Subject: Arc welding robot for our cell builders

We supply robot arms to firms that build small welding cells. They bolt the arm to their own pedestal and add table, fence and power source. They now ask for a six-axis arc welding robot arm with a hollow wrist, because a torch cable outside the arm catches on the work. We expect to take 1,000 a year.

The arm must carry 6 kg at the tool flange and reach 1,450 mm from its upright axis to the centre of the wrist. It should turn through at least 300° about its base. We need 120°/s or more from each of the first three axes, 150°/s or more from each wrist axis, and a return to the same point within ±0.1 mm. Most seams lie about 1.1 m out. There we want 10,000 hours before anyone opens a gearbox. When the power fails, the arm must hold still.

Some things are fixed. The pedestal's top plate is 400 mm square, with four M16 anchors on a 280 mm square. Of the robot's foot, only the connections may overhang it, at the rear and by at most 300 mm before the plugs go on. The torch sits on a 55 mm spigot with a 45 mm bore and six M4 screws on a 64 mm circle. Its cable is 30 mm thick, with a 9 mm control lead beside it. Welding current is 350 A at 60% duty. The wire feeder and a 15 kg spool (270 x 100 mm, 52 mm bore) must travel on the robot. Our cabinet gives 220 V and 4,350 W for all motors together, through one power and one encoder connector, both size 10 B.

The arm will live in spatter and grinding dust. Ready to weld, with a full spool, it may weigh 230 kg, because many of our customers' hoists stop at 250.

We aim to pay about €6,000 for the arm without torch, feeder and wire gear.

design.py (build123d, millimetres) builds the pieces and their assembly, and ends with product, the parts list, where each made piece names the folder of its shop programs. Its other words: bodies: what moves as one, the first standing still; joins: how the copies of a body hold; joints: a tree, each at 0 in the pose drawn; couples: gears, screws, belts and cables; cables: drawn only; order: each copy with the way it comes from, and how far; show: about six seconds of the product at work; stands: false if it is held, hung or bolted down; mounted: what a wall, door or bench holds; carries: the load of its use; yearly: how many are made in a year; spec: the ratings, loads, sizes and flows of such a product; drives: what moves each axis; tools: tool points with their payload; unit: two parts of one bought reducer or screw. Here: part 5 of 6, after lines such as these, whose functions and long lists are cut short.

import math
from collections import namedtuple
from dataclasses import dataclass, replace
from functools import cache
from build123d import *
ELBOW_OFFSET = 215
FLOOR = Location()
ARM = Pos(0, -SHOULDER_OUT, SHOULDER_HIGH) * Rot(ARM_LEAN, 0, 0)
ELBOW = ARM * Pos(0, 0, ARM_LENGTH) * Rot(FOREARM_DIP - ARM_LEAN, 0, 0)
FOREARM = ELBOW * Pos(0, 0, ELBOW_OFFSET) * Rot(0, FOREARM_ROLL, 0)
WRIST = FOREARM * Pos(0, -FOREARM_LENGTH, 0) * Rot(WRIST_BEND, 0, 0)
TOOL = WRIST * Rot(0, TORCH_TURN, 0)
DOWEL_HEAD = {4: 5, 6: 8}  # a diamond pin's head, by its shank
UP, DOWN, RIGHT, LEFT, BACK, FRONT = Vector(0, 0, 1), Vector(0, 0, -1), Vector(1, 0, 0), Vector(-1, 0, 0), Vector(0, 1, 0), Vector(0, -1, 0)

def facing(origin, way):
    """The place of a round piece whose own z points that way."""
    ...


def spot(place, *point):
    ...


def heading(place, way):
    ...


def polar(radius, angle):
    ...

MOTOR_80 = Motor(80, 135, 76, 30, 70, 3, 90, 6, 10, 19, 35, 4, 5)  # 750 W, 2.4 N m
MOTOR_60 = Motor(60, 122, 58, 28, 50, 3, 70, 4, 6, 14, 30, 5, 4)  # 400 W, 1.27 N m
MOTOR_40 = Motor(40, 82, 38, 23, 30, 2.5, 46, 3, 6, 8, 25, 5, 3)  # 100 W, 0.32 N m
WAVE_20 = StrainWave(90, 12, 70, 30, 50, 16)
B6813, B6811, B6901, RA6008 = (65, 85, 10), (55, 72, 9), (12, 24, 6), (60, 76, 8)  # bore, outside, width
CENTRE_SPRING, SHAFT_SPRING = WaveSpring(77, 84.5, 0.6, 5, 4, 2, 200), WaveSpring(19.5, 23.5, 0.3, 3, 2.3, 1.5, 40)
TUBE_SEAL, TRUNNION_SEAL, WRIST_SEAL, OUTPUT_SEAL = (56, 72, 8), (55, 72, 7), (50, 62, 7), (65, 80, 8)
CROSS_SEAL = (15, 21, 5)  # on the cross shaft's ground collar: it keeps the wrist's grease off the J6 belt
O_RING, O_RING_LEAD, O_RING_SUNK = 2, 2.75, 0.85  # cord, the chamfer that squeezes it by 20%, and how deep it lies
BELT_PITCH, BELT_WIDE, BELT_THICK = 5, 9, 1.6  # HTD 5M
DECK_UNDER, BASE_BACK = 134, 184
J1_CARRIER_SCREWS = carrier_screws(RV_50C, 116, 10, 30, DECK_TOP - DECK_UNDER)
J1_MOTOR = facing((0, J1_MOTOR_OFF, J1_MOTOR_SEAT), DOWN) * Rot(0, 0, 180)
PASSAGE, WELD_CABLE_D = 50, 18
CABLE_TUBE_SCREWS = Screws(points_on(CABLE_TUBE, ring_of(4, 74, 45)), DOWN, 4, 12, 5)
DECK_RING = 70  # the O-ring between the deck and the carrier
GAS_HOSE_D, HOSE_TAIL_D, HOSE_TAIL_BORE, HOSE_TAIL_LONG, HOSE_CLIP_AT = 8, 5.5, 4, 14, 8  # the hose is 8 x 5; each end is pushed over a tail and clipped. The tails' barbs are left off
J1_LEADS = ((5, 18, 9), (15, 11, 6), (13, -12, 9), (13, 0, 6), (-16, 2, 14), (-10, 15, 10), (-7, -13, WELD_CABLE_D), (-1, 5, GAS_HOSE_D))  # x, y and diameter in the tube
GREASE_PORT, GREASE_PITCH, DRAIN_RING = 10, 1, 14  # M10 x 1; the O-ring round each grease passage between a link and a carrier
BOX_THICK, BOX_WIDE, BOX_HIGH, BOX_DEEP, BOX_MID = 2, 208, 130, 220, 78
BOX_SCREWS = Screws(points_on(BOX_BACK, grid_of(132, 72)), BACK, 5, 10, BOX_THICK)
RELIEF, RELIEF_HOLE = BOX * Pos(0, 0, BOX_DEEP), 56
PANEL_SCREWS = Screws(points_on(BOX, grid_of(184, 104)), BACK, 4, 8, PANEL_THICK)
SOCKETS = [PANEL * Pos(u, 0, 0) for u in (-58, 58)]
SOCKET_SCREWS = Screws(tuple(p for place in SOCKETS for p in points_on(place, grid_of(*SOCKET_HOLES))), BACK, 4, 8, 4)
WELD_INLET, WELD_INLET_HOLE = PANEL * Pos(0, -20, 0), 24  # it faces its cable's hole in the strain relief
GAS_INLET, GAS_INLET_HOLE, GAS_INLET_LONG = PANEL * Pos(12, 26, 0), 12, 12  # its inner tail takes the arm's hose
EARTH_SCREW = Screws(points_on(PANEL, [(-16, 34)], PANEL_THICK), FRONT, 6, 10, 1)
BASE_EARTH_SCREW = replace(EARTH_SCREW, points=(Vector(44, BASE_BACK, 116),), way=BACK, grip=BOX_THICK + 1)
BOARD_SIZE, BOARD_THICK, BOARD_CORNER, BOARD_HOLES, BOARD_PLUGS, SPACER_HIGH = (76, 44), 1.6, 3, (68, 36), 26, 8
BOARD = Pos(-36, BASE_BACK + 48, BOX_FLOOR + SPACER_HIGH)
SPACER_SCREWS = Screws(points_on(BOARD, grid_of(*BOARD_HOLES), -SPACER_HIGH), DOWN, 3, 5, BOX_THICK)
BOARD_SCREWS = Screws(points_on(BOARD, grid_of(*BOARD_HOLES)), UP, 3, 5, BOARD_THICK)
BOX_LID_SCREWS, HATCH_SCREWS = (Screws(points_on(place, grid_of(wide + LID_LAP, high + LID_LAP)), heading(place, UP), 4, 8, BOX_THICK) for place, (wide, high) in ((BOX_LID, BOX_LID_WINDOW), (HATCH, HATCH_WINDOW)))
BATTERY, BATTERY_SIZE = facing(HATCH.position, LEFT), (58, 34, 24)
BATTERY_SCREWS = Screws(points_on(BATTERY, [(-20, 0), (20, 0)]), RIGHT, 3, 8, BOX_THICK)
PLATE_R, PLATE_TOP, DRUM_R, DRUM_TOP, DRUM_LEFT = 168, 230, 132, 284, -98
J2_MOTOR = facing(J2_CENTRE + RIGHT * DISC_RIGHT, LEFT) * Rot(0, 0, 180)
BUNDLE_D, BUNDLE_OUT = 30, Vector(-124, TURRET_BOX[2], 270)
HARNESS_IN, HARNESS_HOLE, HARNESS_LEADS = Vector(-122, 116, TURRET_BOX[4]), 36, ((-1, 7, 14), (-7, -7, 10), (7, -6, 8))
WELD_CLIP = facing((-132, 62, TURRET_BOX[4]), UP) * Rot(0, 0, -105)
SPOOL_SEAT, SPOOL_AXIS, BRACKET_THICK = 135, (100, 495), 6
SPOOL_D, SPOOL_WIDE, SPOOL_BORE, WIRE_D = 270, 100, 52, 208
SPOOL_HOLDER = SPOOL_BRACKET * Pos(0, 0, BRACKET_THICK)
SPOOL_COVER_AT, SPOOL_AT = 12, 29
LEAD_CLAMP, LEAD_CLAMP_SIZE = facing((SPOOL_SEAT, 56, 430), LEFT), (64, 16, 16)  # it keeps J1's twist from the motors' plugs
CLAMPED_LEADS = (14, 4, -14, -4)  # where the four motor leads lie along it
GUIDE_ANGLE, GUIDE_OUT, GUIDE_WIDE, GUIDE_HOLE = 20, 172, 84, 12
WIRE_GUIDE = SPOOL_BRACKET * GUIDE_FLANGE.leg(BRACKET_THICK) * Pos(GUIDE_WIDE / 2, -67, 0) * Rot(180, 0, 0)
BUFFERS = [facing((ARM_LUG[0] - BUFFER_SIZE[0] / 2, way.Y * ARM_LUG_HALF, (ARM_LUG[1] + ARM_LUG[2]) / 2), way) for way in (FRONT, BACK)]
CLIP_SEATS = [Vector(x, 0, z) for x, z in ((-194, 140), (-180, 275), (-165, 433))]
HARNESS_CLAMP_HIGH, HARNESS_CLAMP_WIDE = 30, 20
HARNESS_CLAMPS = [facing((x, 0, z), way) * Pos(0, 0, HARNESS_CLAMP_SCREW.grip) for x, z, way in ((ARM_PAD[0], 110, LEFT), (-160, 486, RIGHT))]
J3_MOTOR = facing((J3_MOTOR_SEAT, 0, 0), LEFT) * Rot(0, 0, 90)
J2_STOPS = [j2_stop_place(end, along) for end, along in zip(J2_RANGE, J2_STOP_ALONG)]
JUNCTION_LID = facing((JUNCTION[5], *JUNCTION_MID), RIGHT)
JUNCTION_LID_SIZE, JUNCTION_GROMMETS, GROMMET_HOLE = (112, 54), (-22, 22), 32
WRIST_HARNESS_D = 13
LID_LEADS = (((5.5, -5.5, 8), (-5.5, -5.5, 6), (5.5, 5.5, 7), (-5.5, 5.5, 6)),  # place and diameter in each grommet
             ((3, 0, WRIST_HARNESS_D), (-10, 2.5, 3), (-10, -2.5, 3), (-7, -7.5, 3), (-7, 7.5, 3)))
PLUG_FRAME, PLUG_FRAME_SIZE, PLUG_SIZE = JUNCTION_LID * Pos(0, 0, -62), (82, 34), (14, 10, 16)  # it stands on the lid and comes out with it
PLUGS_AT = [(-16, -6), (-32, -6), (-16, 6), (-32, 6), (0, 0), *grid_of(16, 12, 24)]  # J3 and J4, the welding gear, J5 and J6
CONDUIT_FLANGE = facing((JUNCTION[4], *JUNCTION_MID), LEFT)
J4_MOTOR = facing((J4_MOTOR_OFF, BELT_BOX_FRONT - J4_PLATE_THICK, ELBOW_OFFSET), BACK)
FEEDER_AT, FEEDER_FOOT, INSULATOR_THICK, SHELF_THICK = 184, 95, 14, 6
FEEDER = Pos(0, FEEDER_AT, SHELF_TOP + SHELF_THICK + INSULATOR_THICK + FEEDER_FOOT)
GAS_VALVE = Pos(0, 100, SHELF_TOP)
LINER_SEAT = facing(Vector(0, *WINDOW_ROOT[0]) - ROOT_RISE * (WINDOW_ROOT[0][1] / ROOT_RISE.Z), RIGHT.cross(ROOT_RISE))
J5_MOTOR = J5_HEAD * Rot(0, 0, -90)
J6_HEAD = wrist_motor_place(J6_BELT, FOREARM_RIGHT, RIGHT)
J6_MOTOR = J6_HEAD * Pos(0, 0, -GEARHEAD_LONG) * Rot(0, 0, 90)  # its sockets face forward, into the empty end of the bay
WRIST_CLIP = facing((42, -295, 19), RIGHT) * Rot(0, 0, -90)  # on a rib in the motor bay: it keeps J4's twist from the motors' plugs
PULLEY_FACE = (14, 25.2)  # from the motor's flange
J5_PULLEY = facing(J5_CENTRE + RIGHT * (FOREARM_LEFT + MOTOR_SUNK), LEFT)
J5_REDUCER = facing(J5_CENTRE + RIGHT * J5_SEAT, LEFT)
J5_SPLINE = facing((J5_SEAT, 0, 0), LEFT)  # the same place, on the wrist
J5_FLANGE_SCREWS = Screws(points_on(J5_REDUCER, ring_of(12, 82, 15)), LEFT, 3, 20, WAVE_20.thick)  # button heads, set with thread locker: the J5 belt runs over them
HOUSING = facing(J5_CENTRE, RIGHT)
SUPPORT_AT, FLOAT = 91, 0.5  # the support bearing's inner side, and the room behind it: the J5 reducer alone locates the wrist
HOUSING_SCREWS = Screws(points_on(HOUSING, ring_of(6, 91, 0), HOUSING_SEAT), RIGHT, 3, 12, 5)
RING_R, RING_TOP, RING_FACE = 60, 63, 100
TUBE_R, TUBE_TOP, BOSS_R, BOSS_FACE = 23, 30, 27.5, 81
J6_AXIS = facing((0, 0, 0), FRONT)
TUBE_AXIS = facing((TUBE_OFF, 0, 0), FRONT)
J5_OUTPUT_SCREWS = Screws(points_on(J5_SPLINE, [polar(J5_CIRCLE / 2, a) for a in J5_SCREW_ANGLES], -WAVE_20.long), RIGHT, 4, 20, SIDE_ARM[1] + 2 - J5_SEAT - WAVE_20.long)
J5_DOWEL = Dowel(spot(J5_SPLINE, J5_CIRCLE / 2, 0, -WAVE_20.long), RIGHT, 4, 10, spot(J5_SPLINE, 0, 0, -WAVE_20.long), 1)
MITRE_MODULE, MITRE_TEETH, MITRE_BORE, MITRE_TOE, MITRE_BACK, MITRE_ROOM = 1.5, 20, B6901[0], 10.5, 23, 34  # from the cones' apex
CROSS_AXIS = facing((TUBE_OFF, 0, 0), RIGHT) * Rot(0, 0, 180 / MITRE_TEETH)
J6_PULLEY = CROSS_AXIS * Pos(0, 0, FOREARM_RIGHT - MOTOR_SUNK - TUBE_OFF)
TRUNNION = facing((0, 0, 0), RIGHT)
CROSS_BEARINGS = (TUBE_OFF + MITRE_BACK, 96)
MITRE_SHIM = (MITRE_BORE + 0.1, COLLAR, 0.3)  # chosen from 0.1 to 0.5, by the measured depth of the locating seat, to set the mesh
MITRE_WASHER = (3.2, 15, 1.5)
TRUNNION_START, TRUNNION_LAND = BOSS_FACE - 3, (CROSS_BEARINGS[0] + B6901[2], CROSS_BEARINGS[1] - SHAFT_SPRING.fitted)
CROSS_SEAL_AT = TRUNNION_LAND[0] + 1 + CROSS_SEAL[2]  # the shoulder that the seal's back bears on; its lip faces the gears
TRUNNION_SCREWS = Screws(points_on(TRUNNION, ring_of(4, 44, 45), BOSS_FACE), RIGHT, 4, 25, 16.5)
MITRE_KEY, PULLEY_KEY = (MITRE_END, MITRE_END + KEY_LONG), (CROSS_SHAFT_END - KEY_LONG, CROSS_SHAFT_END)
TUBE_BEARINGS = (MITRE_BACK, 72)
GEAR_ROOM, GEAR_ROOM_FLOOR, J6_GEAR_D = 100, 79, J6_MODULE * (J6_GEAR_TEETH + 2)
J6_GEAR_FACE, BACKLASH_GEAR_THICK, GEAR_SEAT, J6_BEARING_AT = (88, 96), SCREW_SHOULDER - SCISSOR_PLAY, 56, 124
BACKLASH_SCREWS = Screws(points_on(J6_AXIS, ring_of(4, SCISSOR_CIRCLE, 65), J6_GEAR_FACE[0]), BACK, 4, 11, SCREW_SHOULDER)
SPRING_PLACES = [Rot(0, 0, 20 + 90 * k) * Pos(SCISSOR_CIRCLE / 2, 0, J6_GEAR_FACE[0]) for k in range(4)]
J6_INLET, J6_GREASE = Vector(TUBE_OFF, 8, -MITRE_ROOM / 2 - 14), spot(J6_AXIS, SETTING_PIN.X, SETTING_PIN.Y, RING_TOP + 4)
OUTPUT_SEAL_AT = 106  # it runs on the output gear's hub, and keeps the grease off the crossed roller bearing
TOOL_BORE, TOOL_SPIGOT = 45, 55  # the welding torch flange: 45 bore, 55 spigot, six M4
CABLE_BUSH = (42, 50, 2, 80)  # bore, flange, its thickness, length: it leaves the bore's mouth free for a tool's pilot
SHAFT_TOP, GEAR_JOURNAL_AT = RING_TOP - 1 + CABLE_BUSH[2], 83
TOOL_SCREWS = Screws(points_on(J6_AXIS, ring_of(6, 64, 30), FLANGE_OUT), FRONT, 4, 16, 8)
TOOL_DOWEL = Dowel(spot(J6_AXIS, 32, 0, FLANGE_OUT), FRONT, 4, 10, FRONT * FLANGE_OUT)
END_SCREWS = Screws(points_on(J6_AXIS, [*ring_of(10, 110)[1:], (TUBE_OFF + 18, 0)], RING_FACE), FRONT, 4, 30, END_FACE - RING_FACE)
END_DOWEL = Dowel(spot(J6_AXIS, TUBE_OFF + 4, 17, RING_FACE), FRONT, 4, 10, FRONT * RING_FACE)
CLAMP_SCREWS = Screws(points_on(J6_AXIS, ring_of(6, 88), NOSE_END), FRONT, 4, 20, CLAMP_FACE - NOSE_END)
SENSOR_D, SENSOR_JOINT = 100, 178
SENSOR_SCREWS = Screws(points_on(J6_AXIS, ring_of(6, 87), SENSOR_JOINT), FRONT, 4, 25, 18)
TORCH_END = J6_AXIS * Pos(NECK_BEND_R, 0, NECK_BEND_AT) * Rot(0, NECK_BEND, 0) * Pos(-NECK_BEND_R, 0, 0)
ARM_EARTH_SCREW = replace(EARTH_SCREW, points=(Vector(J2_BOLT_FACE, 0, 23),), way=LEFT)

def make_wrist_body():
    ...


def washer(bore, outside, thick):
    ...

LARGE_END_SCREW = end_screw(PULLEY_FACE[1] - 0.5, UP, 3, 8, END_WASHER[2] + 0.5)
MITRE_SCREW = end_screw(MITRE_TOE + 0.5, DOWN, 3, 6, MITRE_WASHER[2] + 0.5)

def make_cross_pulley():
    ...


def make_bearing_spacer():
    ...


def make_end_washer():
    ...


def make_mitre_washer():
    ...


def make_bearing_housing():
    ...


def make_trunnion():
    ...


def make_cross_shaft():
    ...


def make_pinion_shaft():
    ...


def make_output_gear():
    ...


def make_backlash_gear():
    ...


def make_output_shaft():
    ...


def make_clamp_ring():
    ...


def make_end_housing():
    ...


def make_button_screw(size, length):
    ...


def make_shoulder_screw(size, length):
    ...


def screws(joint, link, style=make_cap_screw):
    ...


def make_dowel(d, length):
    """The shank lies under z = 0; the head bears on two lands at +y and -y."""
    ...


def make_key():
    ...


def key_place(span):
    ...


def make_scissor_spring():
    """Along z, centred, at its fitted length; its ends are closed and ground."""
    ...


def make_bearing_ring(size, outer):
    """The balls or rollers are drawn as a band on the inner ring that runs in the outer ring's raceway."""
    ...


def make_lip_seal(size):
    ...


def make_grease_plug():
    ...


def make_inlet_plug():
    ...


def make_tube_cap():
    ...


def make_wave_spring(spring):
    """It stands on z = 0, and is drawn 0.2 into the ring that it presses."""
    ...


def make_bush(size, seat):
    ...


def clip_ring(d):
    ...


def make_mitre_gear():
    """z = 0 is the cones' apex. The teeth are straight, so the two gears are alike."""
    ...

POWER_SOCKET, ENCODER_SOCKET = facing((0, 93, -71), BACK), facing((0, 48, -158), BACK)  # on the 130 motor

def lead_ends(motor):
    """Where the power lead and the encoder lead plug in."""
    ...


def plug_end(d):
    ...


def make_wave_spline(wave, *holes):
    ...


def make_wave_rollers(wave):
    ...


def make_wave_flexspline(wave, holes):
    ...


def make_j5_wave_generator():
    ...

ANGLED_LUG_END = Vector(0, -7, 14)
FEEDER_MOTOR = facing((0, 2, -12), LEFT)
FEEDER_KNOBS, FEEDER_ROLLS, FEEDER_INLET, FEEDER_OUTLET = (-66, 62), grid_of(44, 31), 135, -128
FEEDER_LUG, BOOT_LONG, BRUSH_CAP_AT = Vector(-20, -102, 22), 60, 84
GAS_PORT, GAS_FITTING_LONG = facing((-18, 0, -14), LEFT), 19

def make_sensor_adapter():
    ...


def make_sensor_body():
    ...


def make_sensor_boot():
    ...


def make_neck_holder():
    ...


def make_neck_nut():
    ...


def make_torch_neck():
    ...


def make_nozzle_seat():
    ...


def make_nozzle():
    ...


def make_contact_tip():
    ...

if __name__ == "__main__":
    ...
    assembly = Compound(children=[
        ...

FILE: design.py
        *screws(LARGE_END_SCREW, FOREARM * J5_PULLEY, make_button_screw),  # Pulley screw
        WRIST * J6_PULLEY * make_cross_pulley(),  # Cross shaft pulley-1
        WRIST * J6_PULLEY * Pos(0, 0, PULLEY_FACE[1]) * make_end_washer(),  # End washer-2
        *screws(LARGE_END_SCREW, WRIST * J6_PULLEY, make_button_screw),  # Pulley screw
        FOREARM * J5_REDUCER * make_wave_flexspline(WAVE_20, J5_FLANGE_SCREWS.clears.within(J5_REDUCER)),  # J5 flexspline-1
        *screws(J5_FLANGE_SCREWS, FOREARM, make_button_screw),  # J5 flange screw
        FOREARM * J5_REDUCER * make_j5_wave_generator(),  # J5 wave generator-1
        FOREARM * HOUSING * make_bearing_housing(),  # Bearing housing-1
        *screws(HOUSING_SCREWS, FOREARM),  # Housing screw
        FOREARM * HOUSING * Pos(0, 0, SUPPORT_AT - 2 - TRUNNION_SEAL[2]) * make_lip_seal(TRUNNION_SEAL),  # Trunnion seal-1
        WRIST * TRUNNION * Pos(0, 0, SUPPORT_AT) * make_bearing_ring(B6811, False),  # Support bearing inner ring-1
        WRIST * TRUNNION * Pos(0, 0, SUPPORT_AT) * make_bearing_ring(B6811, True),  # Support bearing outer ring-1
        WRIST * J5_SPLINE * make_wave_spline(WAVE_20, J5_OUTPUT_SCREWS.taps.within(J5_SPLINE), J5_DOWEL.hole(-1).within(J5_SPLINE)),  # J5 circular spline-1
        WRIST * J5_SPLINE * make_wave_rollers(WAVE_20),  # J5 crossed rollers-1
        *screws(J5_OUTPUT_SCREWS, WRIST),  # J5 output screw
        WRIST * make_wrist_body(),  # Wrist body-1
        WRIST * J5_DOWEL.place * make_dowel(J5_DOWEL.d, J5_DOWEL.length),  # J5 dowel-1
        WRIST * facing(J6_GREASE, BACK) * make_grease_plug(),  # Grease plug
        WRIST * facing(J6_INLET, DOWN) * make_inlet_plug(),  # Inlet plug-2
        WRIST * TRUNNION * make_trunnion(),  # Trunnion-1
        *screws(TRUNNION_SCREWS, WRIST),  # Trunnion screw
        WRIST * TRUNNION * facing((0, 0, CROSS_SEAL_AT), DOWN) * make_lip_seal(CROSS_SEAL),  # Cross shaft seal-1
        WRIST * TRUNNION * Pos(0, 0, CROSS_BEARINGS[1]) * make_bearing_ring(B6901, False),  # Shaft bearing inner ring-1
        WRIST * TRUNNION * Pos(0, 0, CROSS_BEARINGS[1]) * make_bearing_ring(B6901, True),  # Shaft bearing outer ring-1
        WRIST * TUBE_AXIS * Pos(0, 0, TUBE_BEARINGS[0]) * make_bearing_ring(B6901, False),  # Mitre bearing inner ring-1
        WRIST * TUBE_AXIS * Pos(0, 0, TUBE_BEARINGS[0]) * make_bearing_ring(B6901, True),  # Mitre bearing outer ring-1
        WRIST * TUBE_AXIS * Pos(0, 0, TUBE_BEARINGS[1]) * make_bearing_ring(B6901, False),  # Mitre bearing inner ring-2
        WRIST * TUBE_AXIS * Pos(0, 0, TUBE_BEARINGS[1]) * make_bearing_ring(B6901, True),  # Mitre bearing outer ring-2
        WRIST * TRUNNION * Pos(0, 0, CROSS_BEARINGS[0]) * make_bearing_ring(B6901, False),  # Mitre bearing inner ring-3
        WRIST * TRUNNION * Pos(0, 0, CROSS_BEARINGS[0]) * make_bearing_ring(B6901, True),  # Mitre bearing outer ring-3
        WRIST * TRUNNION * Pos(0, 0, TRUNNION_LAND[1]) * make_wave_spring(SHAFT_SPRING),  # Shaft spring-1
        WRIST * TUBE_AXIS * Pos(0, 0, TUBE_BEARINGS[1] - SHAFT_SPRING.fitted) * make_wave_spring(SHAFT_SPRING),  # Shaft spring-2
        WRIST * TUBE_AXIS * make_bearing_spacer(),  # Bearing spacer-1
        WRIST * CROSS_AXIS * make_cross_shaft(),  # Cross shaft-1
        WRIST * TUBE_AXIS * make_pinion_shaft(),  # Pinion shaft-1
        WRIST * CROSS_AXIS * make_mitre_gear(),  # Mitre gear-1
        WRIST * CROSS_AXIS * Pos(0, 0, MITRE_BACK - MITRE_SHIM[2]) * washer(*MITRE_SHIM),  # Mitre shim-1
        WRIST * CROSS_AXIS * key_place(MITRE_KEY) * make_key(),  # Key-1
        WRIST * CROSS_AXIS * Pos(0, 0, MITRE_TOE - MITRE_WASHER[2]) * make_mitre_washer(),  # Mitre washer-1
        *screws(MITRE_SCREW, WRIST * CROSS_AXIS, make_button_screw),  # Mitre screw
        WRIST * TUBE_AXIS * make_mitre_gear(),  # Mitre gear-2
        WRIST * TUBE_AXIS * Pos(0, 0, MITRE_BACK - MITRE_SHIM[2]) * washer(*MITRE_SHIM),  # Mitre shim-2
        WRIST * TUBE_AXIS * key_place(MITRE_KEY) * make_key(),  # Key-2
        WRIST * TUBE_AXIS * Pos(0, 0, MITRE_TOE - MITRE_WASHER[2]) * make_mitre_washer(),  # Mitre washer-2
        *screws(MITRE_SCREW, WRIST * TUBE_AXIS, make_button_screw),  # Mitre screw
        WRIST * CROSS_AXIS * key_place(PULLEY_KEY) * make_key(),  # Key-3
        WRIST * TUBE_AXIS * Pos(0, 0, -TUBE_TOP) * make_tube_cap(),  # Tube cap-1
        WRIST * J6_AXIS * Pos(0, 0, GEAR_ROOM_FLOOR - WRIST_SEAL[2]) * make_lip_seal(WRIST_SEAL),  # Wrist seal-1
        WRIST * J6_AXIS * make_end_housing(),  # End housing-1
        WRIST * J6_AXIS * facing((0, 0, OUTPUT_SEAL_AT), DOWN) * make_lip_seal(OUTPUT_SEAL),  # Output seal-1
        *screws(END_SCREWS, WRIST),  # End housing screw
        WRIST * END_DOWEL.place * make_dowel(END_DOWEL.d, END_DOWEL.length),  # End housing dowel-1
        WRIST * J6_AXIS * make_clamp_ring(),  # Clamp ring-1
        *screws(CLAMP_SCREWS, WRIST),  # Clamp ring screw
        WRIST * J6_AXIS * Pos(0, 0, J6_BEARING_AT) * make_bearing_ring(RA6008, False),  # J6 bearing inner ring-1
        WRIST * J6_AXIS * Pos(0, 0, J6_BEARING_AT) * make_bearing_ring(RA6008, True),  # J6 bearing outer ring-1
        TOOL * J6_AXIS * make_output_shaft(),  # Output shaft-1
        WRIST * J6_AXIS * make_output_gear(),  # Output gear-1
        WRIST * J6_AXIS * make_backlash_gear(),  # Backlash gear-1
        *screws(BACKLASH_SCREWS, WRIST, make_shoulder_screw),  # Backlash screw
        *[WRIST * J6_AXIS * place * Rot(90, 0, 0) * make_scissor_spring() for place in SPRING_PLACES],  # Scissor spring
        TOOL * J6_AXIS * Pos(0, 0, SHAFT_TOP - CABLE_BUSH[2]) * make_bush(CABLE_BUSH, TOOL_BORE),  # Cable bush-1
        TOOL * TOOL_DOWEL.place * make_dowel(TOOL_DOWEL.d, TOOL_DOWEL.length),  # Tool dowel-1
        TOOL * J6_AXIS * make_sensor_adapter(),  # Sensor adapter-1
        *screws(TOOL_SCREWS, TOOL),  # Tool screw
        TOOL * J6_AXIS * make_sensor_body(),  # Sensor body-1
        *screws(SENSOR_SCREWS, TOOL),  # Sensor screw
        TOOL * J6_AXIS * make_sensor_boot(),  # Sensor boot-1
        TOOL * J6_AXIS * make_neck_holder(),  # Neck holder-1
        TOOL * J6_AXIS * make_neck_nut(),  # Neck nut-1
        TOOL * J6_AXIS * make_torch_neck(),  # Torch neck-1
        TOOL * TORCH_END * make_nozzle_seat(),  # Nozzle seat-1
        TOOL * TORCH_END * make_nozzle(),  # Nozzle-1
        TOOL * TORCH_END * make_contact_tip(),  # Contact tip-1
    ])


# ---------------------------------------------------------------- The product
RED, BLACK, BUTTON = "#d8202a paint", "black paint", "ISO7380"
SERVO_130 = "AC servo motor, 130 flange, 220 V 1.5 kW 4.8 N m 3000 rpm (4500 at most), with shaft seal, 24 V brake and 17-bit absolute encoder"
SERVO_80 = "AC servo motor, 80 flange, 220 V 750 W 2.4 N m 3000 rpm, with shaft seal, 24 V brake and 17-bit absolute encoder"
SERVO_60 = "AC servo motor, 60 flange, 220 V 400 W 1.27 N m 3000 rpm, with 24 V brake and 17-bit absolute encoder"
SERVO_40 = "AC servo motor, 40 flange, 220 V 100 W 0.32 N m 3000 rpm (5000 at most), with 24 V brake and 17-bit absolute encoder"
J1_UNIT = "hollow cycloidal reducer RV-50C, 32.54:1, with centre gear"
J2_UNIT = "cycloidal reducer RV-40E, 153:1, with input gear"
J3_UNIT = "cycloidal reducer RV-20E, 121:1, with input gear"
J4_UNIT = "large-bore strain wave reducer, size 32, 50:1, 55 bore, 43 N m rated and 96 peak, with crossed roller bearing"
J5_UNIT = "strain wave reducer, size 20, 50:1, with input shaft and crossed roller bearing"
J6_UNIT = "planetary gearbox 42, 5:1, with a 12 shaft for 600 N across it"
FEED = "four-roll MIG feed unit with printed-armature motor 24 V 80 W"
TORCH = "air-cooled MIG robot torch 350 A with shock sensor"
HOLDER = "MIG spool holder unit with friction brake and clear cover"
WIRE = "spool of welding wire 1.2 mm, D270"
HOSE_UNION = "hose union M10x1 with clip, for hose 8 x 5"
HOSE_NIPPLE = "bulkhead hose nipple M12x1 with clip, 8 mm tail outside, for hose 8 x 5 inside"
PLUG_SET = "connector frame with nine keyed 6-pole plug pairs, 4.2 pitch, 9 A 600 V"


def made(folder, material, finish):
    return {"folder": folder, "material": material, "finish": finish}


def bought(name, finish, grams, **more):
    return {"bought": name, "finish": finish, "grams": grams, **more}


def screw(joint, standard="ISO4762"):
    return {"bought": f"{standard} M{joint.size}x{joint.length}"}


def dowel(pin):
    return bought(f"stepped diamond locating pin, {pin.length} long, shank {pin.d} m6, head {DOWEL_HEAD[pin.d]} g6, hardened and ground", "steel", round(0.006 * pin.d**2 * pin.length, 1))


def o_ring(bore, cord=O_RING):
    return {"bought": f"ORING {bore}x{cord}", "material": "rubber NBR"}


def seal(size, grams=20):
    return bought("radial lip seal {} x {} x {}".format(*size), "black rubber", grams, material="rubber NBR")


def wave_spring(spring):
    name = "wave spring washer {} x {} x {}, {} waves, free height {}, at {} high {} N".format(*spring)
    return bought(name, "steel", round(0.0062 * (spring.outside**2 - spring.bore**2) * spring.thick, 1), material="spring steel", flexible=True)


def belt(length, kind="toothed belt"):
    return bought(f"{kind} HTD {length}-5M-{BELT_WIDE}", "black rubber", 0.035 * length, material="rubber CR")


def thread(d, pitch, start, end, place=FLOOR, male=True):
    return {"male": male, "d": d, "pitch": pitch, "from": list(spot(place, 0, 0, start)), "to": list(spot(place, 0, 0, end))}


def copies(name, last, first=1):
    return [f"{name}-{k}" for k in range(first, last + 1)]


def hinge(name, on, moves, place, way=UP, span=None, drawn=0, **more):
    """span: the range about the upright pose; drawn: where the joint stands in it."""
    return {"name": name, "type": "hinge", "on": on, "moves": moves, "at": list(place.position), "axis": list(heading(place, way)), **({"range": [v - drawn for v in span]} if span else {}), **more}


def put(names, link=FLOOR, way=UP, travel=None):
    """names come in from the side that way points to."""
    return {"put": [names] if isinstance(names, str) else names, "from": [round(v, 6) for v in heading(link, way)], "travel": travel or 60}


def start(*names):
    return {"put": list(names)}


def group(name, *steps):
    return {"group": name, "steps": list(steps)}


def motor(size, k=1):
    return [f"Motor {size} {part}-{k}" for part in ("case", "stator", "brake", "encoder", "rotor")]


def cycloidal(j):
    return [f"{j} reducer case-1", f"{j} reducer carrier-1", f"{j} output seal-1", *copies(f"{j} main bearing", 2), *copies(f"{j} cycloid disc", 2)]


def rings(name, k=1):
    return [f"{name} inner ring-{k}", f"{name} outer ring-{k}"]


def strain_wave(j):
    return [f"{j} {part}-1" for part in ("circular spline", "flexspline", "crossed rollers", "wave generator")]


def wrist_drive(k, place, body, small, large):
    """The plate slides on its front screw, left loose, until the belt is on and pulled taut."""
    first = 3 * k - 2
    return [put(f"Wrist plate screw-{first}", place, UP, 30), put(small, place, UP, 30), put(large, place, UP, 30), put(f"{body} belt-1", place, UP, 30),
            put([f"Pulley flange-{k}", f"End washer-{k}"], place, UP, 20), put([f"Pulley screw-{k}", f"Pulley screw-{k + 2}"], place, UP, 20), put(copies("Wrist plate screw", first + 2, first + 1), place, UP, 30)]


LID_GROMMETS = ["Motor lead grommet-1", "Wrist lead grommet-1"]

# Cap screws are grade 12.9 and go in with thread locker. Connector box, panel, tail plate, lids, covers, trunnion and end housing are bedded in liquid gasket, which is not drawn
ORDER = [
    group("J1 drive", start(*motor(130)), put("Large motor O-ring-1", J1_MOTOR, UP, 70), put("J1 pinion-1", J1_MOTOR), put("Pinion washer-1", J1_MOTOR), put("J1 end screw-1", J1_MOTOR)),
    group("centre gear", start("J1 centre gear-1"), put(rings("Centre bearing"), travel=20), put(rings("Centre bearing", 2), way=DOWN, travel=20)),
    group("J1 gearing", start(*cycloidal("J1")), put("J1 dowel-1", way=DOWN), put("J1 case O-ring-1"), put("@centre gear", travel=80)),
    group("deck", start("Base-1"), put(["Deck O-ring-1", "Inlet O-ring-1"], travel=80), put("Inlet plug-1", way=RIGHT, travel=30)),
    group("pedestal", start("Turret-1"), put("Cable tube seal-1", way=DOWN, travel=90), put("Centre spring-1", way=DOWN, travel=110), put("@J1 gearing", way=DOWN, travel=90), put(copies("J1 case screw", 8), way=DOWN),
          put("@deck", way=DOWN, travel=80), put(copies("J1 carrier screw", 9), way=DOWN, travel=180), put("Cable tube O-ring-1", way=DOWN, travel=160), put("Cable tube-1", way=DOWN, travel=310),
          put(copies("Cable tube screw", 4), way=DOWN, travel=160), put("Tube bush-1", travel=30)),
    put("@pedestal"), put("J1 stop-1", way=BACK, travel=80), put("Stop keeper-1", way=BACK), put(copies("J1 stop screw", 2), way=BACK),
    put("@J1 drive", travel=380), put(copies("Large motor screw", 4), travel=220),
    group("J2 gearing", start(*cycloidal("J2")), put("J2 dowel-1", way=LEFT)),
    put("J2 case O-ring-1", way=LEFT), put("@J2 gearing", way=LEFT, travel=80), put(copies("J2 case screw", 16), way=LEFT),
    group("J2 drive", start(*motor(130, 2)), put("Large motor O-ring-2", J2_MOTOR, UP, 70), put("J2 input gear-1", J2_MOTOR), put("J2 end screw-1", J2_MOTOR)),
    put("@J2 drive", way=RIGHT, travel=280), put(copies("Large motor screw", 8, 5), way=RIGHT, travel=220),
    put(["Power plug-1", "Encoder plug-1"], way=BACK), put(["Power plug-2", "Encoder plug-2"]), put([*copies("Grease plug", 2), "Blanking screw-1"], travel=30),
    *(put(names, place) for k, place in enumerate(J2_STOPS, 1) for names in (f"J2 stop-{k}", copies("J2 stop screw", 2 * k, 2 * k - 1))),
    group("arm", start("Lower arm-1"), put(copies("Drain O-ring", 2), ARM, RIGHT), put("J3 dowel-1", ARM, RIGHT), *(put(f"{name}-{k + 1}", ARM * place) for k, place in enumerate(BUFFERS) for name in ("Buffer", "Buffer screw"))),
    put("@arm", ARM, LEFT, 120), put(copies("J2 carrier screw", 9), ARM, LEFT, 120), put(copies("Grease plug", 4, 3), ARM, LEFT, 100), put("Arm earth lug-1", ARM, LEFT, 100), put("Earth screw-3", ARM, LEFT, 100),
    group("end", start("End housing-1"), put("Output seal-1", WRIST, BACK, 20)),
    group("J6 output", start("Output shaft-1"), put("Tool dowel-1", TOOL, FRONT, 20), put(rings("J6 bearing"), WRIST, BACK, 90), put("@end", WRIST, BACK, 90), put("Output gear-1", WRIST, BACK, 80), put(copies("Scissor spring", 4), WRIST, BACK, 40), put("Backlash gear-1", WRIST, BACK, 40),
          put(copies("Backlash screw", 4), WRIST, BACK, 40), put("Clamp ring-1", WRIST, FRONT, 40), put(copies("Clamp ring screw", 6), WRIST, FRONT, 40)),
    group("pinion", start("Pinion shaft-1"), put(rings("Mitre bearing", 2), WRIST, BACK, 90), put("Bearing spacer-1", WRIST, BACK, 90)),
    group("hand", start("Wrist body-1"), put("Wrist seal-1", WRIST, FRONT), put("J5 dowel-1", WRIST, LEFT, 40), put("Shaft spring-2", WRIST, FRONT), put("@pinion", WRIST, FRONT, 110), put(rings("Mitre bearing"), WRIST, BACK, 90),
          put("Mitre shim-2", WRIST, BACK, 70), put("Key-2", WRIST, BACK, 70), put("Mitre gear-2", WRIST, BACK, 80), put("Mitre washer-2", WRIST, BACK, 70),
          put("Mitre screw-2", WRIST, BACK, 70), put("End housing dowel-1", WRIST, FRONT), put("@J6 output", WRIST, FRONT), put(copies("End housing screw", 10), WRIST, FRONT, 70), put("Grease plug-6", WRIST, BACK, 20), put("Inlet plug-2", WRIST, DOWN, 40),
          put("Cable bush-1", WRIST, BACK, 150)),
    group("cross drive", start("Trunnion-1"), put(rings("Support bearing"), WRIST, LEFT, 40), put("Cross shaft seal-1", WRIST, LEFT, 20), put(rings("Mitre bearing", 3), WRIST, LEFT, 20),
          put("Cross shaft-1", WRIST, RIGHT, 60), put("Shaft spring-1", WRIST, RIGHT, 30), put(rings("Shaft bearing"), WRIST, RIGHT, 30),
          put("Mitre shim-1", WRIST, LEFT, 20), put(["Key-1", "Key-3"], WRIST * CROSS_AXIS, RIGHT, 20), put("Mitre gear-1", WRIST, LEFT, 30), put("Mitre washer-1", WRIST, LEFT, 20), put("Mitre screw-1", WRIST, LEFT, 20)),
    group("support", start("Bearing housing-1"), put("Trunnion seal-1", FOREARM, LEFT, 20)),
    group("J5 drive", start(*motor(40)), put("Wrist motor plate-1", FOREARM, LEFT, 40), put(copies("J5 motor screw", 4), FOREARM, RIGHT, 120)),
    group("J6 drive", start("Gearhead case-1", "Gearhead carrier-1", "Gearhead sun-1"), put(motor(40, 2), FOREARM, LEFT, 40), put("J6 motor plate-1", FOREARM, RIGHT, 40), put(copies("J6 motor screw", 4), FOREARM, LEFT, 160),
          put("Jack nut-2", FOREARM, BACK, 20), put("Jack screw-2", FOREARM, BACK, 30)),
    group("fork", start("Forearm-1"), put("Cable liner-1", FOREARM, FRONT, 480), put(copies("Liner screw", 2), FOREARM * LINER_SEAT),
          put(strain_wave("J4"), FOREARM, BACK), put(copies("J4 output screw", 12), FOREARM, BACK, 80), put("J4 sleeve-1", FOREARM, BACK, 30), put(copies("Sleeve screw", 6), FOREARM, BACK, 100),
          put("@hand", WRIST, FRONT, 160), put(strain_wave("J5"), FOREARM, LEFT, 70), put(copies("J5 flange screw", 12), FOREARM, LEFT, 40), put(copies("J5 output screw", 8), FOREARM, RIGHT, 25),
          put("@support", FOREARM, RIGHT, 40), put(copies("Housing screw", 6), FOREARM, RIGHT, 30), put("@cross drive", FOREARM, RIGHT, 60), put(copies("Trunnion screw", 4), FOREARM, RIGHT, 50), put("Tube cap-1", WRIST, BACK, 15),
          put("@J5 drive", FOREARM, LEFT, 130), *wrist_drive(1, FOREARM * J5_MOTOR, "J5", "Small pulley-1", "Large pulley-1"),
          put("@J6 drive", FOREARM, RIGHT, 170), *wrist_drive(2, FOREARM * J6_HEAD, "J6", "J6 drive pulley-1", "Cross shaft pulley-1"),
          {"put": ["Harness clip-1"], "path": [list(heading(FOREARM, Vector(*move))) for move in ((1, 0, 22), (80, 0, 0))]}, put("Clip screw-5", FOREARM, RIGHT, 80),
          put("Left cover-1", FOREARM, LEFT, 30), put(copies("Cover screw", 8), FOREARM, LEFT, 40), put("Right cover-1", FOREARM, RIGHT, 30), put(copies("Cover screw", 16, 9), FOREARM, RIGHT, 40)),
    group("J3 drive", start(*motor(80)), put("J3 input gear-1", ELBOW, LEFT), put("J3 end screw-1", ELBOW, LEFT, 90)),
    group("J4 drive", start(*motor(60)), put("J4 motor plate-1", ELBOW, BACK), put(copies("J4 motor screw", 4), ELBOW, FRONT, 170)),

    group("upper arm", start("Elbow-1"), put("J3 case O-ring-1", ELBOW, LEFT), put(cycloidal("J3"), ELBOW, LEFT, 80), put(copies("J3 case screw", 16), ELBOW, LEFT, 70),
          put("J3 motor O-ring-1", ELBOW, RIGHT), put("@J3 drive", ELBOW, RIGHT, 240), put(copies("J3 motor screw", 4), ELBOW, RIGHT, 180), put("Grease plug-5", ELBOW, BACK, 30), put("@J4 drive", ELBOW, FRONT, 180), put(copies("J4 plate screw", 4), ELBOW, FRONT, 160),
          put("Jack nut-1", ELBOW, RIGHT, 90), put("Jack screw-1", ELBOW, RIGHT, 90), put("@fork", ELBOW, FRONT, 170), put(copies("J4 spline screw", 12), ELBOW, BACK, 140),
          put(["J4 pulley-1", "J4 motor pulley-1"], ELBOW, BACK), put(copies("J4 pulley screw", 6), ELBOW, BACK), put("J4 belt-1", ELBOW, BACK, 40), put("J4 pulley flange-1", ELBOW, BACK, 30), put("J4 end screw-1", ELBOW, BACK, 30),
          put("Tail plate-1", ELBOW, BACK, 30), put(copies("Tail screw", 9), ELBOW, BACK, 30), put("Guard tube-1", ELBOW, BACK, 220), put(copies("Guard screw", 4), ELBOW, BACK, 30),
          put("Conduit flange-1", ELBOW, LEFT), put(copies("Conduit screw", 2), ELBOW, LEFT)),
    put("@upper arm", ARM, RIGHT, 120), put(copies("J3 carrier screw", 9), ARM, LEFT, 100),
    {"put": ["Harness clamp-1"], "path": [list(heading(ARM, move)) for move in (LEFT * 20, DOWN * 70, LEFT * 100)]}, put("Harness clamp screw-1", ARM, RIGHT, 30),
    {"put": ["Harness clamp-2"], "path": [list(heading(ARM, move)) for move in (RIGHT * 0.5, UP * 50, LEFT * 100)]}, put("Harness clamp screw-2", ARM, LEFT, 30),
    group("lid", start("Junction lid-1"), put(LID_GROMMETS, ELBOW, RIGHT, 20), put(["Plug frame-1", *copies("Lead plug", len(PLUGS_AT))], ELBOW, LEFT, 20), put(copies("Frame screw", 2), ELBOW, RIGHT, 20)),
    put("@lid", ELBOW, RIGHT, 130), put(copies("Junction lid screw", 4), ELBOW, RIGHT, 130),
    put("Turret grommet-1", way=FRONT, travel=30), put("Harness entry-1", travel=30),
    put("Turret lid-1", way=LEFT, travel=30), put(copies("Turret lid screw", 4), way=LEFT), put("Cable clip-1"), put("Clip screw-1"), put(copies("Cable clip", 4, 2), ARM, LEFT), put(copies("Clip screw", 4, 2), ARM, LEFT),
    group("board", start("Battery board-1"), put(copies("Board spacer", 4), way=DOWN, travel=20), put(copies("Board screw", 4), travel=20)),
    group("back", start("Box back-1"), put(copies("Clinch nut", 4), way=FRONT, travel=20)),
    group("box", start("Connector box-1"), put(copies("Clinch nut", 12, 9), way=DOWN, travel=20), put(copies("Clinch nut", 8, 5), way=LEFT, travel=20), put("@back", way=DOWN, travel=140), put("Strain relief-1", way=FRONT, travel=20),
          put("@board", travel=140), put(copies("Spacer screw", 4), way=DOWN, travel=20)),
    put("@box", way=BACK), put(copies("Box screw", 4), way=BACK, travel=230), put("Earth lug-2", way=BACK, travel=230), put("Earth screw-2", way=BACK, travel=230),
    group("panel", start("Connector panel-1"), put(["Power socket-1", "Encoder socket-1", "Welding inlet-1", "Gas inlet-1"], way=BACK), put(["Welding inlet nut-1", "Gas inlet nut-1", "Earth lug-1"], way=FRONT),
          put(["Earth screw-1", "Inlet clip-1"], way=FRONT), put([*copies("Socket screw", 8), "Earth nut-1"], way=BACK)),
    put("@panel", way=BACK), put(copies("Panel screw", 4), way=BACK), put("Box lid-1", travel=20), put(copies("Box lid screw", 4), travel=20),
    group("battery", start("Battery hatch-1"), put("Battery pack-1", way=LEFT), put(copies("Battery screw", 2), way=RIGHT, travel=20)),
    put("@battery", way=RIGHT), put(copies("Box lid screw", 8, 5), way=RIGHT, travel=20),
    put("Feeder shelf-1", ELBOW, BACK, 120), put(copies("Shelf screw", 4), ELBOW, UP, 40), put("Gas valve-1", ELBOW, BACK, 190), put(copies("Gas valve screw", 2), ELBOW, UP, 30), put(["Gas fitting-1", "Hose clip-1"], ELBOW, LEFT),
    group("feeder", start("Feeder frame-1", "Feeder motor-1", *copies("Brush cap", 2), *copies("Feed roll", 4), *copies("Pressure knob", 2), "Feeder outlet-1", "Terminal boot-1", "Feeder inlet-1"), put("Insulator-1", ELBOW, DOWN), put(copies("Feeder screw", 4), ELBOW, DOWN)),
    put("@feeder", ELBOW, UP, 220), put(copies("Insulator screw", 4), ELBOW, DOWN, 40),
    group("bracket", start("Spool bracket-1"), put("Wire guide-1", WIRE_GUIDE), put("Wire guide nut-1", WIRE_GUIDE, DOWN, 20), put("Lead clamp-1", way=LEFT), put(copies("Lead clamp screw", 2), way=LEFT)),
    put("@bracket", way=RIGHT), put(copies("Spool bracket screw", 4), way=RIGHT), put(["Spool spindle-1", "Spool hub-1", "Spool cover-1"], way=RIGHT, travel=130), put(copies("Spindle screw", 3), way=LEFT),
    put(["Spool-1", "Wire coil-1"], way=RIGHT, travel=130), put("Spool nut-1", way=RIGHT, travel=30),
    put("Sensor adapter-1", TOOL, FRONT, 30), put(copies("Tool screw", 6), TOOL, FRONT),
    put(["Sensor body-1", "Sensor boot-1", "Neck holder-1", "Neck nut-1", "Torch neck-1", "Nozzle seat-1", "Nozzle-1", "Contact tip-1"], TOOL, FRONT, 40), put(copies("Sensor screw", 6), TOOL, FRONT, 40),
]

# Each ball bearing is pressed by the ring that is tight; its other ring slides into place
PRESSED = [
    ("J1 dowel-1", "J1 reducer carrier-1"), ("J2 dowel-1", "J2 reducer carrier-1"), ("J3 dowel-1", "Lower arm-1"), ("J5 dowel-1", "Wrist body-1"), ("End housing dowel-1", "Wrist body-1"), ("Tool dowel-1", "Output shaft-1"),
    *((ring, "J1 centre gear-1") for ring in copies("Centre bearing inner ring", 2)),
    ("Support bearing inner ring-1", "Trunnion-1"), ("Shaft bearing inner ring-1", "Cross shaft-1"), ("Mitre bearing inner ring-3", "Cross shaft-1"), *((ring, "Pinion shaft-1") for ring in copies("Mitre bearing inner ring", 2)),
    ("Mitre gear-1", "Cross shaft-1"), ("Cross shaft pulley-1", "Cross shaft-1"), ("Mitre gear-2", "Pinion shaft-1"), ("Output seal-1", "End housing-1"),
    ("Cable tube seal-1", "Turret-1"), ("Trunnion seal-1", "Bearing housing-1"), ("Cross shaft seal-1", "Trunnion-1"), ("Wrist seal-1", "Wrist body-1"), ("Tube cap-1", "Wrist body-1"), ("Output gear-1", "Output shaft-1"),
    ("Cable bush-1", "Output shaft-1"), ("Tube bush-1", "Cable tube-1"), *((nut, "Connector box-1") for nut in copies("Clinch nut", 12, 5)), *((nut, "Box back-1") for nut in copies("Clinch nut", 4)),
]
SNAPPED = [("Strain relief-1", "Box back-1"), ("Turret grommet-1", "Turret-1"), ("Harness entry-1", "Turret-1"), *((grommet, "Junction lid-1") for grommet in LID_GROMMETS)]

LINKS = {"base": FLOOR, "turret": FLOOR, "lower arm": ARM, "elbow": ELBOW, "forearm": FOREARM, "wrist": WRIST, "flange": TOOL}
Run = namedtuple("Run", "body points")
# The service loops in the connector box: with the welding cable unbolted, the panel draws off by 70 with all its leads on
LOOPS = {0: [(-25, 349, 106), (44, 314, 120), (58, 267, 115)], 1: [(12, 348, 33), (-3, 308, 22), (14, 246, 45)], 2: [(-14, 344, 43), (51, 311, 38), (64, 265, 49)],
         3: [(93, 334, 38), (82, 292, 23), (20, 247, 32)], 4: [(-51, 365, 83), (26, 321, 101), (38, 296, 101), (34, 267, 97), (-9, 219, 81)],
         5: [(30, 353, 87), (-49, 317, 75), (-58, 267, 87)], 7: [(spot(GAS_INLET, 0, 0, GAS_INLET_LONG + HOSE_TAIL_LONG), FRONT), (70, 319, 117), (84, 275, 108), (33, 237, 88)]}


def cable(d, *runs, finish="black rubber"):
    """Each run lists points in its link's frame, or (point, heading); without one the cable heads from the point before to the next."""
    stops = [(run.body, LINKS[run.body], *(p if isinstance(p[-1], Vector) else (p, None))) for run in runs for p in run.points]
    at = [spot(link, *point) for _, link, point, _ in stops]
    step = lambda k: (at[k + 1] - at[k]).normalized() if 0 <= k < len(at) - 1 else Vector()
    ways = [(step(k - 1) + step(k) if way is None else heading(link, way)).normalized() for k, (_, link, _, way) in enumerate(stops)]
    return {"d": d, "finish": finish, "through": [[stop[0], list(p), list(way)] for stop, p, way in zip(stops, at, ways)]}


def on(body, *points):
    return Run(body, [tuple(p) if isinstance(p, Vector) else p for p in points])


def through_j1(lead, start, *runs):
    """From the connector panel through the strain relief, round a quarter turn and up the J1 tube. Between the relief and its clamp on the turret it lies free for 0.55 m or more."""
    x, y, d = J1_LEADS[lead]
    bend = DECK_UNDER - 5 - BOX_MID
    below = on("base", (start, FRONT), *LOOPS.get(lead, ()), *((spot(RELIEF, x, y, z), FRONT) for z in (-8, 6)), ((x, bend, BOX_MID + y), FRONT), ((x, y, BOX_MID + bend), UP))
    return cable(d, below, on("turret", ((x, y, DRUM_TOP + 12), UP)), *runs)


def through_clamp(lead):
    _, wide, high = LEAD_CLAMP_SIZE
    return [(spot(LEAD_CLAMP, CLAMPED_LEADS[lead], v, high / 2), UP) for v in (wide / 2, -wide / 2)]


def through_clip(clip, d, way):
    return spot(clip, *clip_ring(d)), heading(clip, way)


def into_sleeve(lead, u, v):
    """Down into the turret's box and on into the sleeve, unbroken."""
    x, y, _ = HARNESS_LEADS[lead]
    return [*((HARNESS_IN + Vector(x, y, z), DOWN) for z in (8, -16)), (BUNDLE_OUT + Vector(u, 62, v - 14), FRONT), (BUNDLE_OUT + Vector(u, 18, v), Vector(0, -1, 0.3))]


def pin(socket, u, v):
    return tuple(spot(SOCKETS[socket], u, v, 12))


def into_plug(motor, socket, d):
    return spot(motor * socket, *plug_end(d)), heading(motor * socket, RIGHT)


def into_motor(place, motor, lead):
    return spot(place, *lead_ends(motor)[lead]), heading(place, FRONT)


def from_junction(grommet, lead, plug, points, *runs):
    """From its plug on the frame in the elbow's junction box, out through one of the lid's grommets, and on through these points of the elbow."""
    side, (u, v, d) = JUNCTION_GROMMETS[grommet], LID_LEADS[grommet][lead]
    return cable(d, on("elbow", (spot(PLUG_FRAME, *plug, PLUG_SIZE[2]), RIGHT), *((spot(JUNCTION_LID, side + u, v, z), RIGHT) for z in (-4, 6)), *points), *runs)


def wrist_lead(u, v, *points):
    """One of the four branches of the wrist harness, in front of its clip."""
    return cable(5, on("forearm", (spot(WRIST_CLIP, *(clip_ring(WRIST_HARNESS_D) + Vector(u, -8, v))), FRONT), *points))


CLIP_RINGS = [(spot(facing(seat, LEFT), *clip_ring(WELD_CABLE_D)), Vector(0.1, 0, 1)) for seat in CLIP_SEATS]
BOARD_TOP = BOARD * Pos(0, 0, BOARD_THICK + 7)
SLEEVE_ON_TURRET = on("turret", (BUNDLE_OUT + BACK * 18, FRONT), (BUNDLE_OUT, FRONT), (-142, -58, 298), (-165, -104, 362), (-168, -136, 432))

# Supply rails, all from the controller's cabinet, which also holds the mains fuses, the six drivers, the contactor and the stop button that cuts it:
#   motor power  220 V, three phases from each driver, through the power socket. Each driver's current limit gives its joint's peak torque, which the reducer bears:
#                J1 6 A (15 A peak) and J2 6 A (10.5 A) on 1.5 mm2, J3 3 A (5.3 A) on 1 mm2, J4 2 A (2.9 A) on 0.75 mm2, J5 0.7 A (1.75 A) and J6 0.7 A (2.1 A) on 0.3 mm2
#   earth        from the power socket to studs on the panel and the base, and by a core of the arm's harness to a stud on the lower arm;
#                a core in each power lead earths its motor and, over the bare seat, its link
#   brakes       24 V from each driver's brake output, a pair in its motor's power lead: J1 and J2 0.8 A, J3 0.5 A, J4 0.3 A, J5 and J6 0.25 A
#   encoders     5 V 0.15 A and a screened data pair from each driver, through the encoder socket; 3.6 V from the battery pack, fused on its board, keeps their count
#   feeder       24 V 5 A from the welding source's feed drive, and 24 V 0.2 A for the gas valve, through the power socket and the arm's harness
#   shock sensor 24 V 10 mA, an opening contact in the controller's stop chain, through the encoder socket and the arm's harness
#   welding      350 A at 32 V and 60% duty on 95 mm2 (365 A in the bundle), from the welding inlet to the feeder's outlet and the torch cable; it returns through the work
# Shielding gas runs from its inlet through the hose, the valve, the feeder's outlet and the torch cable to the nozzle. Hoses are listed as cables
# All leads are robot cable for 360 degrees of twist a metre; J1 asks 300 of them and J4 270. The torch cable has no swivel: with it, the controller keeps J4 + J6 within 270 degrees either way.
# The arm's harness is drawn in from the base with its sockets on, and the slit grommets close round it. With its gland slackened, it follows the junction lid out.
CABLES = [
    through_j1(0, pin(0, 6, 20), on("turret", (40, 22, 352), (100, 54, 376), *through_clamp(0), (127, 103, 473), (126, 184, 440), (92, 244, 376), into_plug(J1_MOTOR, POWER_SOCKET, 28))),  # J1 power
    through_j1(1, pin(1, 6, 12), on("turret", (46, 12, 344), (102, 42, 372), *through_clamp(1), (124, 92, 486), (122, 156, 484), (84, 188, 456), into_plug(J1_MOTOR, ENCODER_SOCKET, 16))),  # J1 encoder
    through_j1(2, pin(0, 6, -22), on("turret", (48, -10, 346), (104, 20, 372), *through_clamp(2), (102, 8, 540), (60, -56, 618), into_plug(J2_MOTOR, POWER_SOCKET, 28))),  # J2 power
    through_j1(3, pin(1, 6, 0), on("turret", (46, 2, 344), (103, 32, 372), *through_clamp(3), (124, 20, 520), (132, -70, 562), into_plug(J2_MOTOR, ENCODER_SOCKET, 16))),  # J2 encoder
    through_j1(4, pin(0, -4, 2), on("turret", (-27, 18, 385), (-128, 39, 410), *into_sleeve(0, 0, -7))),  # power to the arm
    through_j1(5, pin(1, -8, 16), on("turret", (-30, 23, 356), (-88, 42, 376), (-122, 88, 358), *into_sleeve(1, -6, 5))),  # signals to the arm
    through_j1(7, tuple(spot(GAS_INLET, 0, 0, GAS_INLET_LONG)), on("turret", (-2, 6, 398), (-48, 24, 450), (-88, 98, 420), *into_sleeve(2, 6, 5))),  # shielding gas
    cable(BUNDLE_D, SLEEVE_ON_TURRET,  # these three in their sleeve: the arm's harness
          on("lower arm", (-158, 4, 20), *((spot(place, 0, 0, HARNESS_CLAMP_HIGH) + way * HARNESS_CLAMP_WIDE / 2, UP) for place in HARNESS_CLAMPS for way in (DOWN, UP))),
          on("elbow", (-184, -24, 58), (-176, -76, 108), (spot(CONDUIT_FLANGE, 0, 0, 34), RIGHT), (spot(PLUG_FRAME, 0, 0, -PLUG_SIZE[2]), RIGHT)), finish="black fabric"),
    cable(GAS_HOSE_D, on("lower arm", (spot(HARNESS_CLAMPS[1], 0, 0, HARNESS_CLAMP_HIGH), UP), (-120, -14, 563)), on("elbow", (-118, 14, 112), (-88, 52, 118), (-74, 90, 93), *((spot(GAS_VALVE * GAS_PORT, 0, 0, GAS_FITTING_LONG + out), RIGHT) for out in (HOSE_TAIL_LONG, 0)))),  # the gas hose leaves the sleeve
    cable(3, SLEEVE_ON_TURRET, on("lower arm", (-160, 3, 2), (spot(ARM_EARTH_SCREW.places[0], *ANGLED_LUG_END), RIGHT)), finish="green plastic"),  # and so does the lower arm's earth, a core of the power lead
    from_junction(0, 0, PLUGS_AT[0], [(107, -112, 89), (106, -84, 22), into_motor(J3_MOTOR, MOTOR_80, 0)]),  # J3 power
    from_junction(0, 1, PLUGS_AT[1], [(130, -130, 80), (172, -88, 16), into_motor(J3_MOTOR, MOTOR_80, 1)]),  # J3 encoder
    from_junction(0, 2, PLUGS_AT[2], [(110, -133, 142), into_motor(J4_MOTOR, MOTOR_60, 0)]),  # J4 power
    from_junction(0, 3, PLUGS_AT[3], [(108, -160, 126), (120, -202, 146), into_motor(J4_MOTOR, MOTOR_60, 1)]),  # J4 encoder
    from_junction(1, 0, (24, 0), [((116, -34, 128), BACK), ((68, 38, 172), Vector(-0.77, 0, 0.64)), ((16, -24, ELBOW_OFFSET - 6), FRONT)],  # the wrist harness, in a wear sleeve beside the torch cable
                  on("forearm", ((16, -218, -6), FRONT), through_clip(WRIST_CLIP, WRIST_HARNESS_D, FRONT), (spot(WRIST_CLIP, *(clip_ring(WRIST_HARNESS_D) + FRONT * 8)), FRONT))),
    wrist_lead(3, 3, (68, -324, 14), (74, -304, 34), (58, -270, 38), (10, -256, 42), (-22, -274, 50), into_motor(J5_MOTOR, MOTOR_40, 0)),  # J5 power
    wrist_lead(-3, 3, (58, -322, 24), (62, -304, 46), (54, -274, 54), (34, -268, 53), into_motor(J5_MOTOR, MOTOR_40, 1)),  # J5 encoder
    wrist_lead(3, -3, (58, -356, 16), (56, -420, 20), (44, -452, 38), (20, -460, 50), into_motor(J6_MOTOR, MOTOR_40, 0)),  # J6 power
    wrist_lead(-3, -3, (48, -356, 16), (46, -420, 18), (40, -462, 34), (14, -474, 52), (-26, -464, 54), into_motor(J6_MOTOR, MOTOR_40, 1)),  # J6 encoder
    *(from_junction(1, lead, (0, v), [(128, -60, 118 + v), (112, 20, 122 + v), (40, 48, 130 + v), (-60, 66, 146 + v), (-78, 106, 152 + v), (-88, FEEDER_AT + y - 8, 172), (spot(FEEDER * FEEDER_MOTOR, y, 8, BRUSH_CAP_AT + 4), UP)])  # feed motor
      for lead, y, v in ((1, -44, 2.5), (2, 44, -2.5))),
    from_junction(1, 3, (-4, -2.5), [(104, -60, 104), (76, 50, 72), (46, 94, 62), (spot(GAS_VALVE, 11, 0, -36), LEFT)]),  # gas valve
    from_junction(1, 4, (-4, 2.5), [(130, -58, 138), (110, 36, 166), (46, 68, 204), (spot(FEEDER, 16, FEEDER_OUTLET + 7, 0), LEFT)]),  # shock sensor, to the control pins of the feeder's outlet
    cable(9, on("elbow", (spot(FEEDER, 11, FEEDER_OUTLET, 9), FRONT), ((13, -18, ELBOW_OFFSET + 12), FRONT)), on("forearm", ((13, -222, 12), FRONT), (15, -400, 6), ((17, -480, 6), Vector(0.05, -1, 0.2)), ((27, -620, 35), Vector(0, -1, -0.2))),  # and on to the torch; its sleeve's corrugation is left off
          on("wrist", ((15, -RING_TOP, -4), FRONT)), on("flange", ((14, 12 - SENSOR_JOINT, 7), FRONT)), finish="dark grey plastic"),
    cable(30, on("elbow", (spot(FEEDER, 0, FEEDER_OUTLET, 0), FRONT), ((-7, -40, ELBOW_OFFSET), FRONT)), on("forearm", ((-7, -222, 0), FRONT), (-5, -390, -4), ((-3, -480, 3), Vector(0.05, -1, 0.2)), ((7, -620, 33), Vector(0, -1, -0.2))),  # torch cable: current, gas and wire
          on("wrist", ((-5, -RING_TOP, 1), FRONT)), on("flange", ((-4, 12 - SENSOR_JOINT, -2), FRONT))),
    through_j1(6, tuple(spot(WELD_INLET, 0, 0, 26)), on("turret", ((-57, 1, 349), Vector(-1, 0.6, 0.05)), through_clip(WELD_CLIP, WELD_CABLE_D, FRONT), (-195, 41, 313), (-228, -3, 297), (-220, -75, 299), (-208, -126, 362), (-217, -146, 480)),  # welding current
          on("lower arm", *CLIP_RINGS, (-186, 10, 508)), on("elbow", (-219, 40, 103), (-188, 62, 190), *((spot(FEEDER, *FEEDER_LUG) + LEFT * out, RIGHT) for out in (BOOT_LONG, 0)))),
    cable(6, on("elbow", (spot(GAS_VALVE, 0, 12, -14), BACK), (-18, 134, 86), (-50, 127, 92), (-64, 108, 120), (-46, 84, 172), (spot(FEEDER, -8, FEEDER_OUTLET + 24, -10), Vector(1, 0, 1)))),  # gas, from the valve to the outlet
    # The wire's conduit is 1.9 m long: its ends are never more than 1.46 m apart, which leaves enough to turn at both
    cable(8, on("turret", (spot(WIRE_GUIDE, 0, 0, 80), heading(WIRE_GUIDE, UP)), (219, 600, 650), (118, 800, 803), (-20, 885, 1040), ((-57, 740, 1330), Vector(0.05, -0.83, 0.55))),
          on("elbow", (spot(FEEDER, 0, FEEDER_INLET, 0), FRONT)), finish="black plastic"),
    cable(1.2, on("turret", spot(SPOOL_HOLDER, *polar(WIRE_D / 2 + 0.6, GUIDE_ANGLE + 56), SPOOL_AT + 46), (spot(WIRE_GUIDE, 0, 0, -BRACKET_THICK - 9), heading(WIRE_GUIDE, UP))), finish="copper"),  # welding wire
    cable(4, on("base", (pin(0, 8, 27), FRONT), ((-33, 376, 114), RIGHT), (EARTH_SCREW.heads[0] + FRONT * 6, BACK)), finish="green plastic"),  # earth, from the power socket to the panel's stud
    cable(4, on("base", (EARTH_SCREW.heads[0] + FRONT * 6, FRONT), (-28, 358, 126), (-60, 323, 131), (-64, 286, 133), (-46, 254, 132), (22, 226, 124), (BASE_EARTH_SCREW.heads[0] + DOWN * 14, FRONT)), finish="green plastic"),  # and on to the base
    *(cable(2, on("base", (spot(BATTERY, v - 14, 0, BATTERY_SIZE[2]), LEFT), (62 - v, 214, 48), (66 - v, 198, 32), (34, 192 + v, 24), (6 + v, 212, 42), (spot(BOARD_TOP, BOARD_PLUGS, v, 0), DOWN)), finish=f"{colour} plastic") for v, colour in ((1.25, "red"), (-1.25, "black"))),  # battery
    cable(4, on("base", (spot(BOARD_TOP, -BOARD_PLUGS, 0, 0), UP), (-76, 256, 50), (-84, 310, 36), (-40, 356, 20), (30, 368, 26), (pin(1, 0, -26), BACK)), finish="grey plastic"),  # backup to the encoders
]

product = {
    "name": "Six-axis hollow-wrist arc welding robot, 6 kg, 1,450 mm",
    "yearly": 1000,
    "pieces": {
        "Base": made("base", "cast iron", BLACK),
        "Cable tube": made("cable_tube", "steel C45", "blackened steel"),
        "Cable tube screw": screw(CABLE_TUBE_SCREWS),
        "Cable tube O-ring": o_ring(TUBE_SEAL[0]),
        "Deck O-ring": o_ring(DECK_RING),
        "Tube bush": bought("flanged cable bush 50 x 52 x 12, barbed", "black plastic", 4, material="PA6"),
        "Inlet O-ring": o_ring(DRAIN_RING),
        "Strain relief": bought("slit cable entry grommet 56 with strain relief, eight holes", "black rubber", 22, material="rubber NBR"),
        "Box back": made("box_back", "steel DC01", BLACK),
        "Connector box": made("connector_box", "steel DC01", BLACK),
        "Box screw": screw(BOX_SCREWS),
        "Clinch nut": {"bought": "CLINCH M4"},
        "Box lid": made("box_lid", "steel DC01", BLACK),
        "Battery hatch": made("battery_hatch", "steel DC01", BLACK),
        "Box lid screw": screw(BOX_LID_SCREWS),
        "Connector panel": made("connector_panel", "mild steel S235", BLACK),
        "Panel screw": screw(PANEL_SCREWS),
        "Power socket": bought("modular heavy-duty connector, size 10 B, keyed, 8 poles 16 A and 34 poles 10 A, 250 V", "grey paint", 210),
        "Encoder socket": bought("heavy-duty connector, size 10 B, keyed, 42 poles 10 A 250 V", "grey paint", 200),
        "Socket screw": screw(SOCKET_SCREWS),
        "Welding inlet": bought("insulated welding panel socket 70-95, 500 A", "black plastic", 120, threads=[thread(WELD_INLET_HOLE, 1.5, 1, 14)]),
        "Welding inlet nut": bought("lock nut M24x1.5", "brass", 14, threads=[thread(WELD_INLET_HOLE, 1.5, 0, 6, male=False)]),
        "Gas inlet": bought(HOSE_NIPPLE, "brass", 26, material="brass C360", threads=[thread(GAS_INLET_HOLE, 1, 1, 12)]),
        "Gas inlet nut": bought("lock nut M12x1", "brass", 6, threads=[thread(GAS_INLET_HOLE, 1, 0, 5, male=False)]),
        "Inlet clip": bought(HOSE_NIPPLE, "zinc steel", 5),
        "Earth lug": bought("ring terminal M6, 6 mm2", "copper", 2, material="copper"),
        "Earth screw": screw(EARTH_SCREW),
        "Earth nut": {"bought": "ISO4032 M6"},
        "Battery board": made("battery_board", "FR4", "green plastic"),
        "Board spacer": bought("hexagon spacer M3 x 8", "brass", 1.3, threads=[thread(3, 0.5, 0, SPACER_HIGH, male=False)]),
        "Board screw": screw(BOARD_SCREWS),
        "Spacer screw": screw(SPACER_SCREWS),
        "Battery pack": bought("encoder backup battery 3.6 V 5.2 Ah, two primary ER14505 cells in a holder, with protection", "blue plastic", 55, threads=BATTERY_SCREWS.taps.within(BATTERY).threads()),
        "Battery screw": screw(BATTERY_SCREWS),
        "J1 reducer case": bought(J1_UNIT, "blackened steel", 5400),
        "J1 main bearing": bought(J1_UNIT, "steel", 450),
        "J1 output seal": bought(J1_UNIT, "black rubber", 30, material="rubber NBR"),
        "J1 reducer carrier": bought(J1_UNIT, "blackened steel", 6000, threads=J1_CARRIER_SCREWS.taps.threads()),
        "J1 cycloid disc": bought(J1_UNIT, "steel", 800),
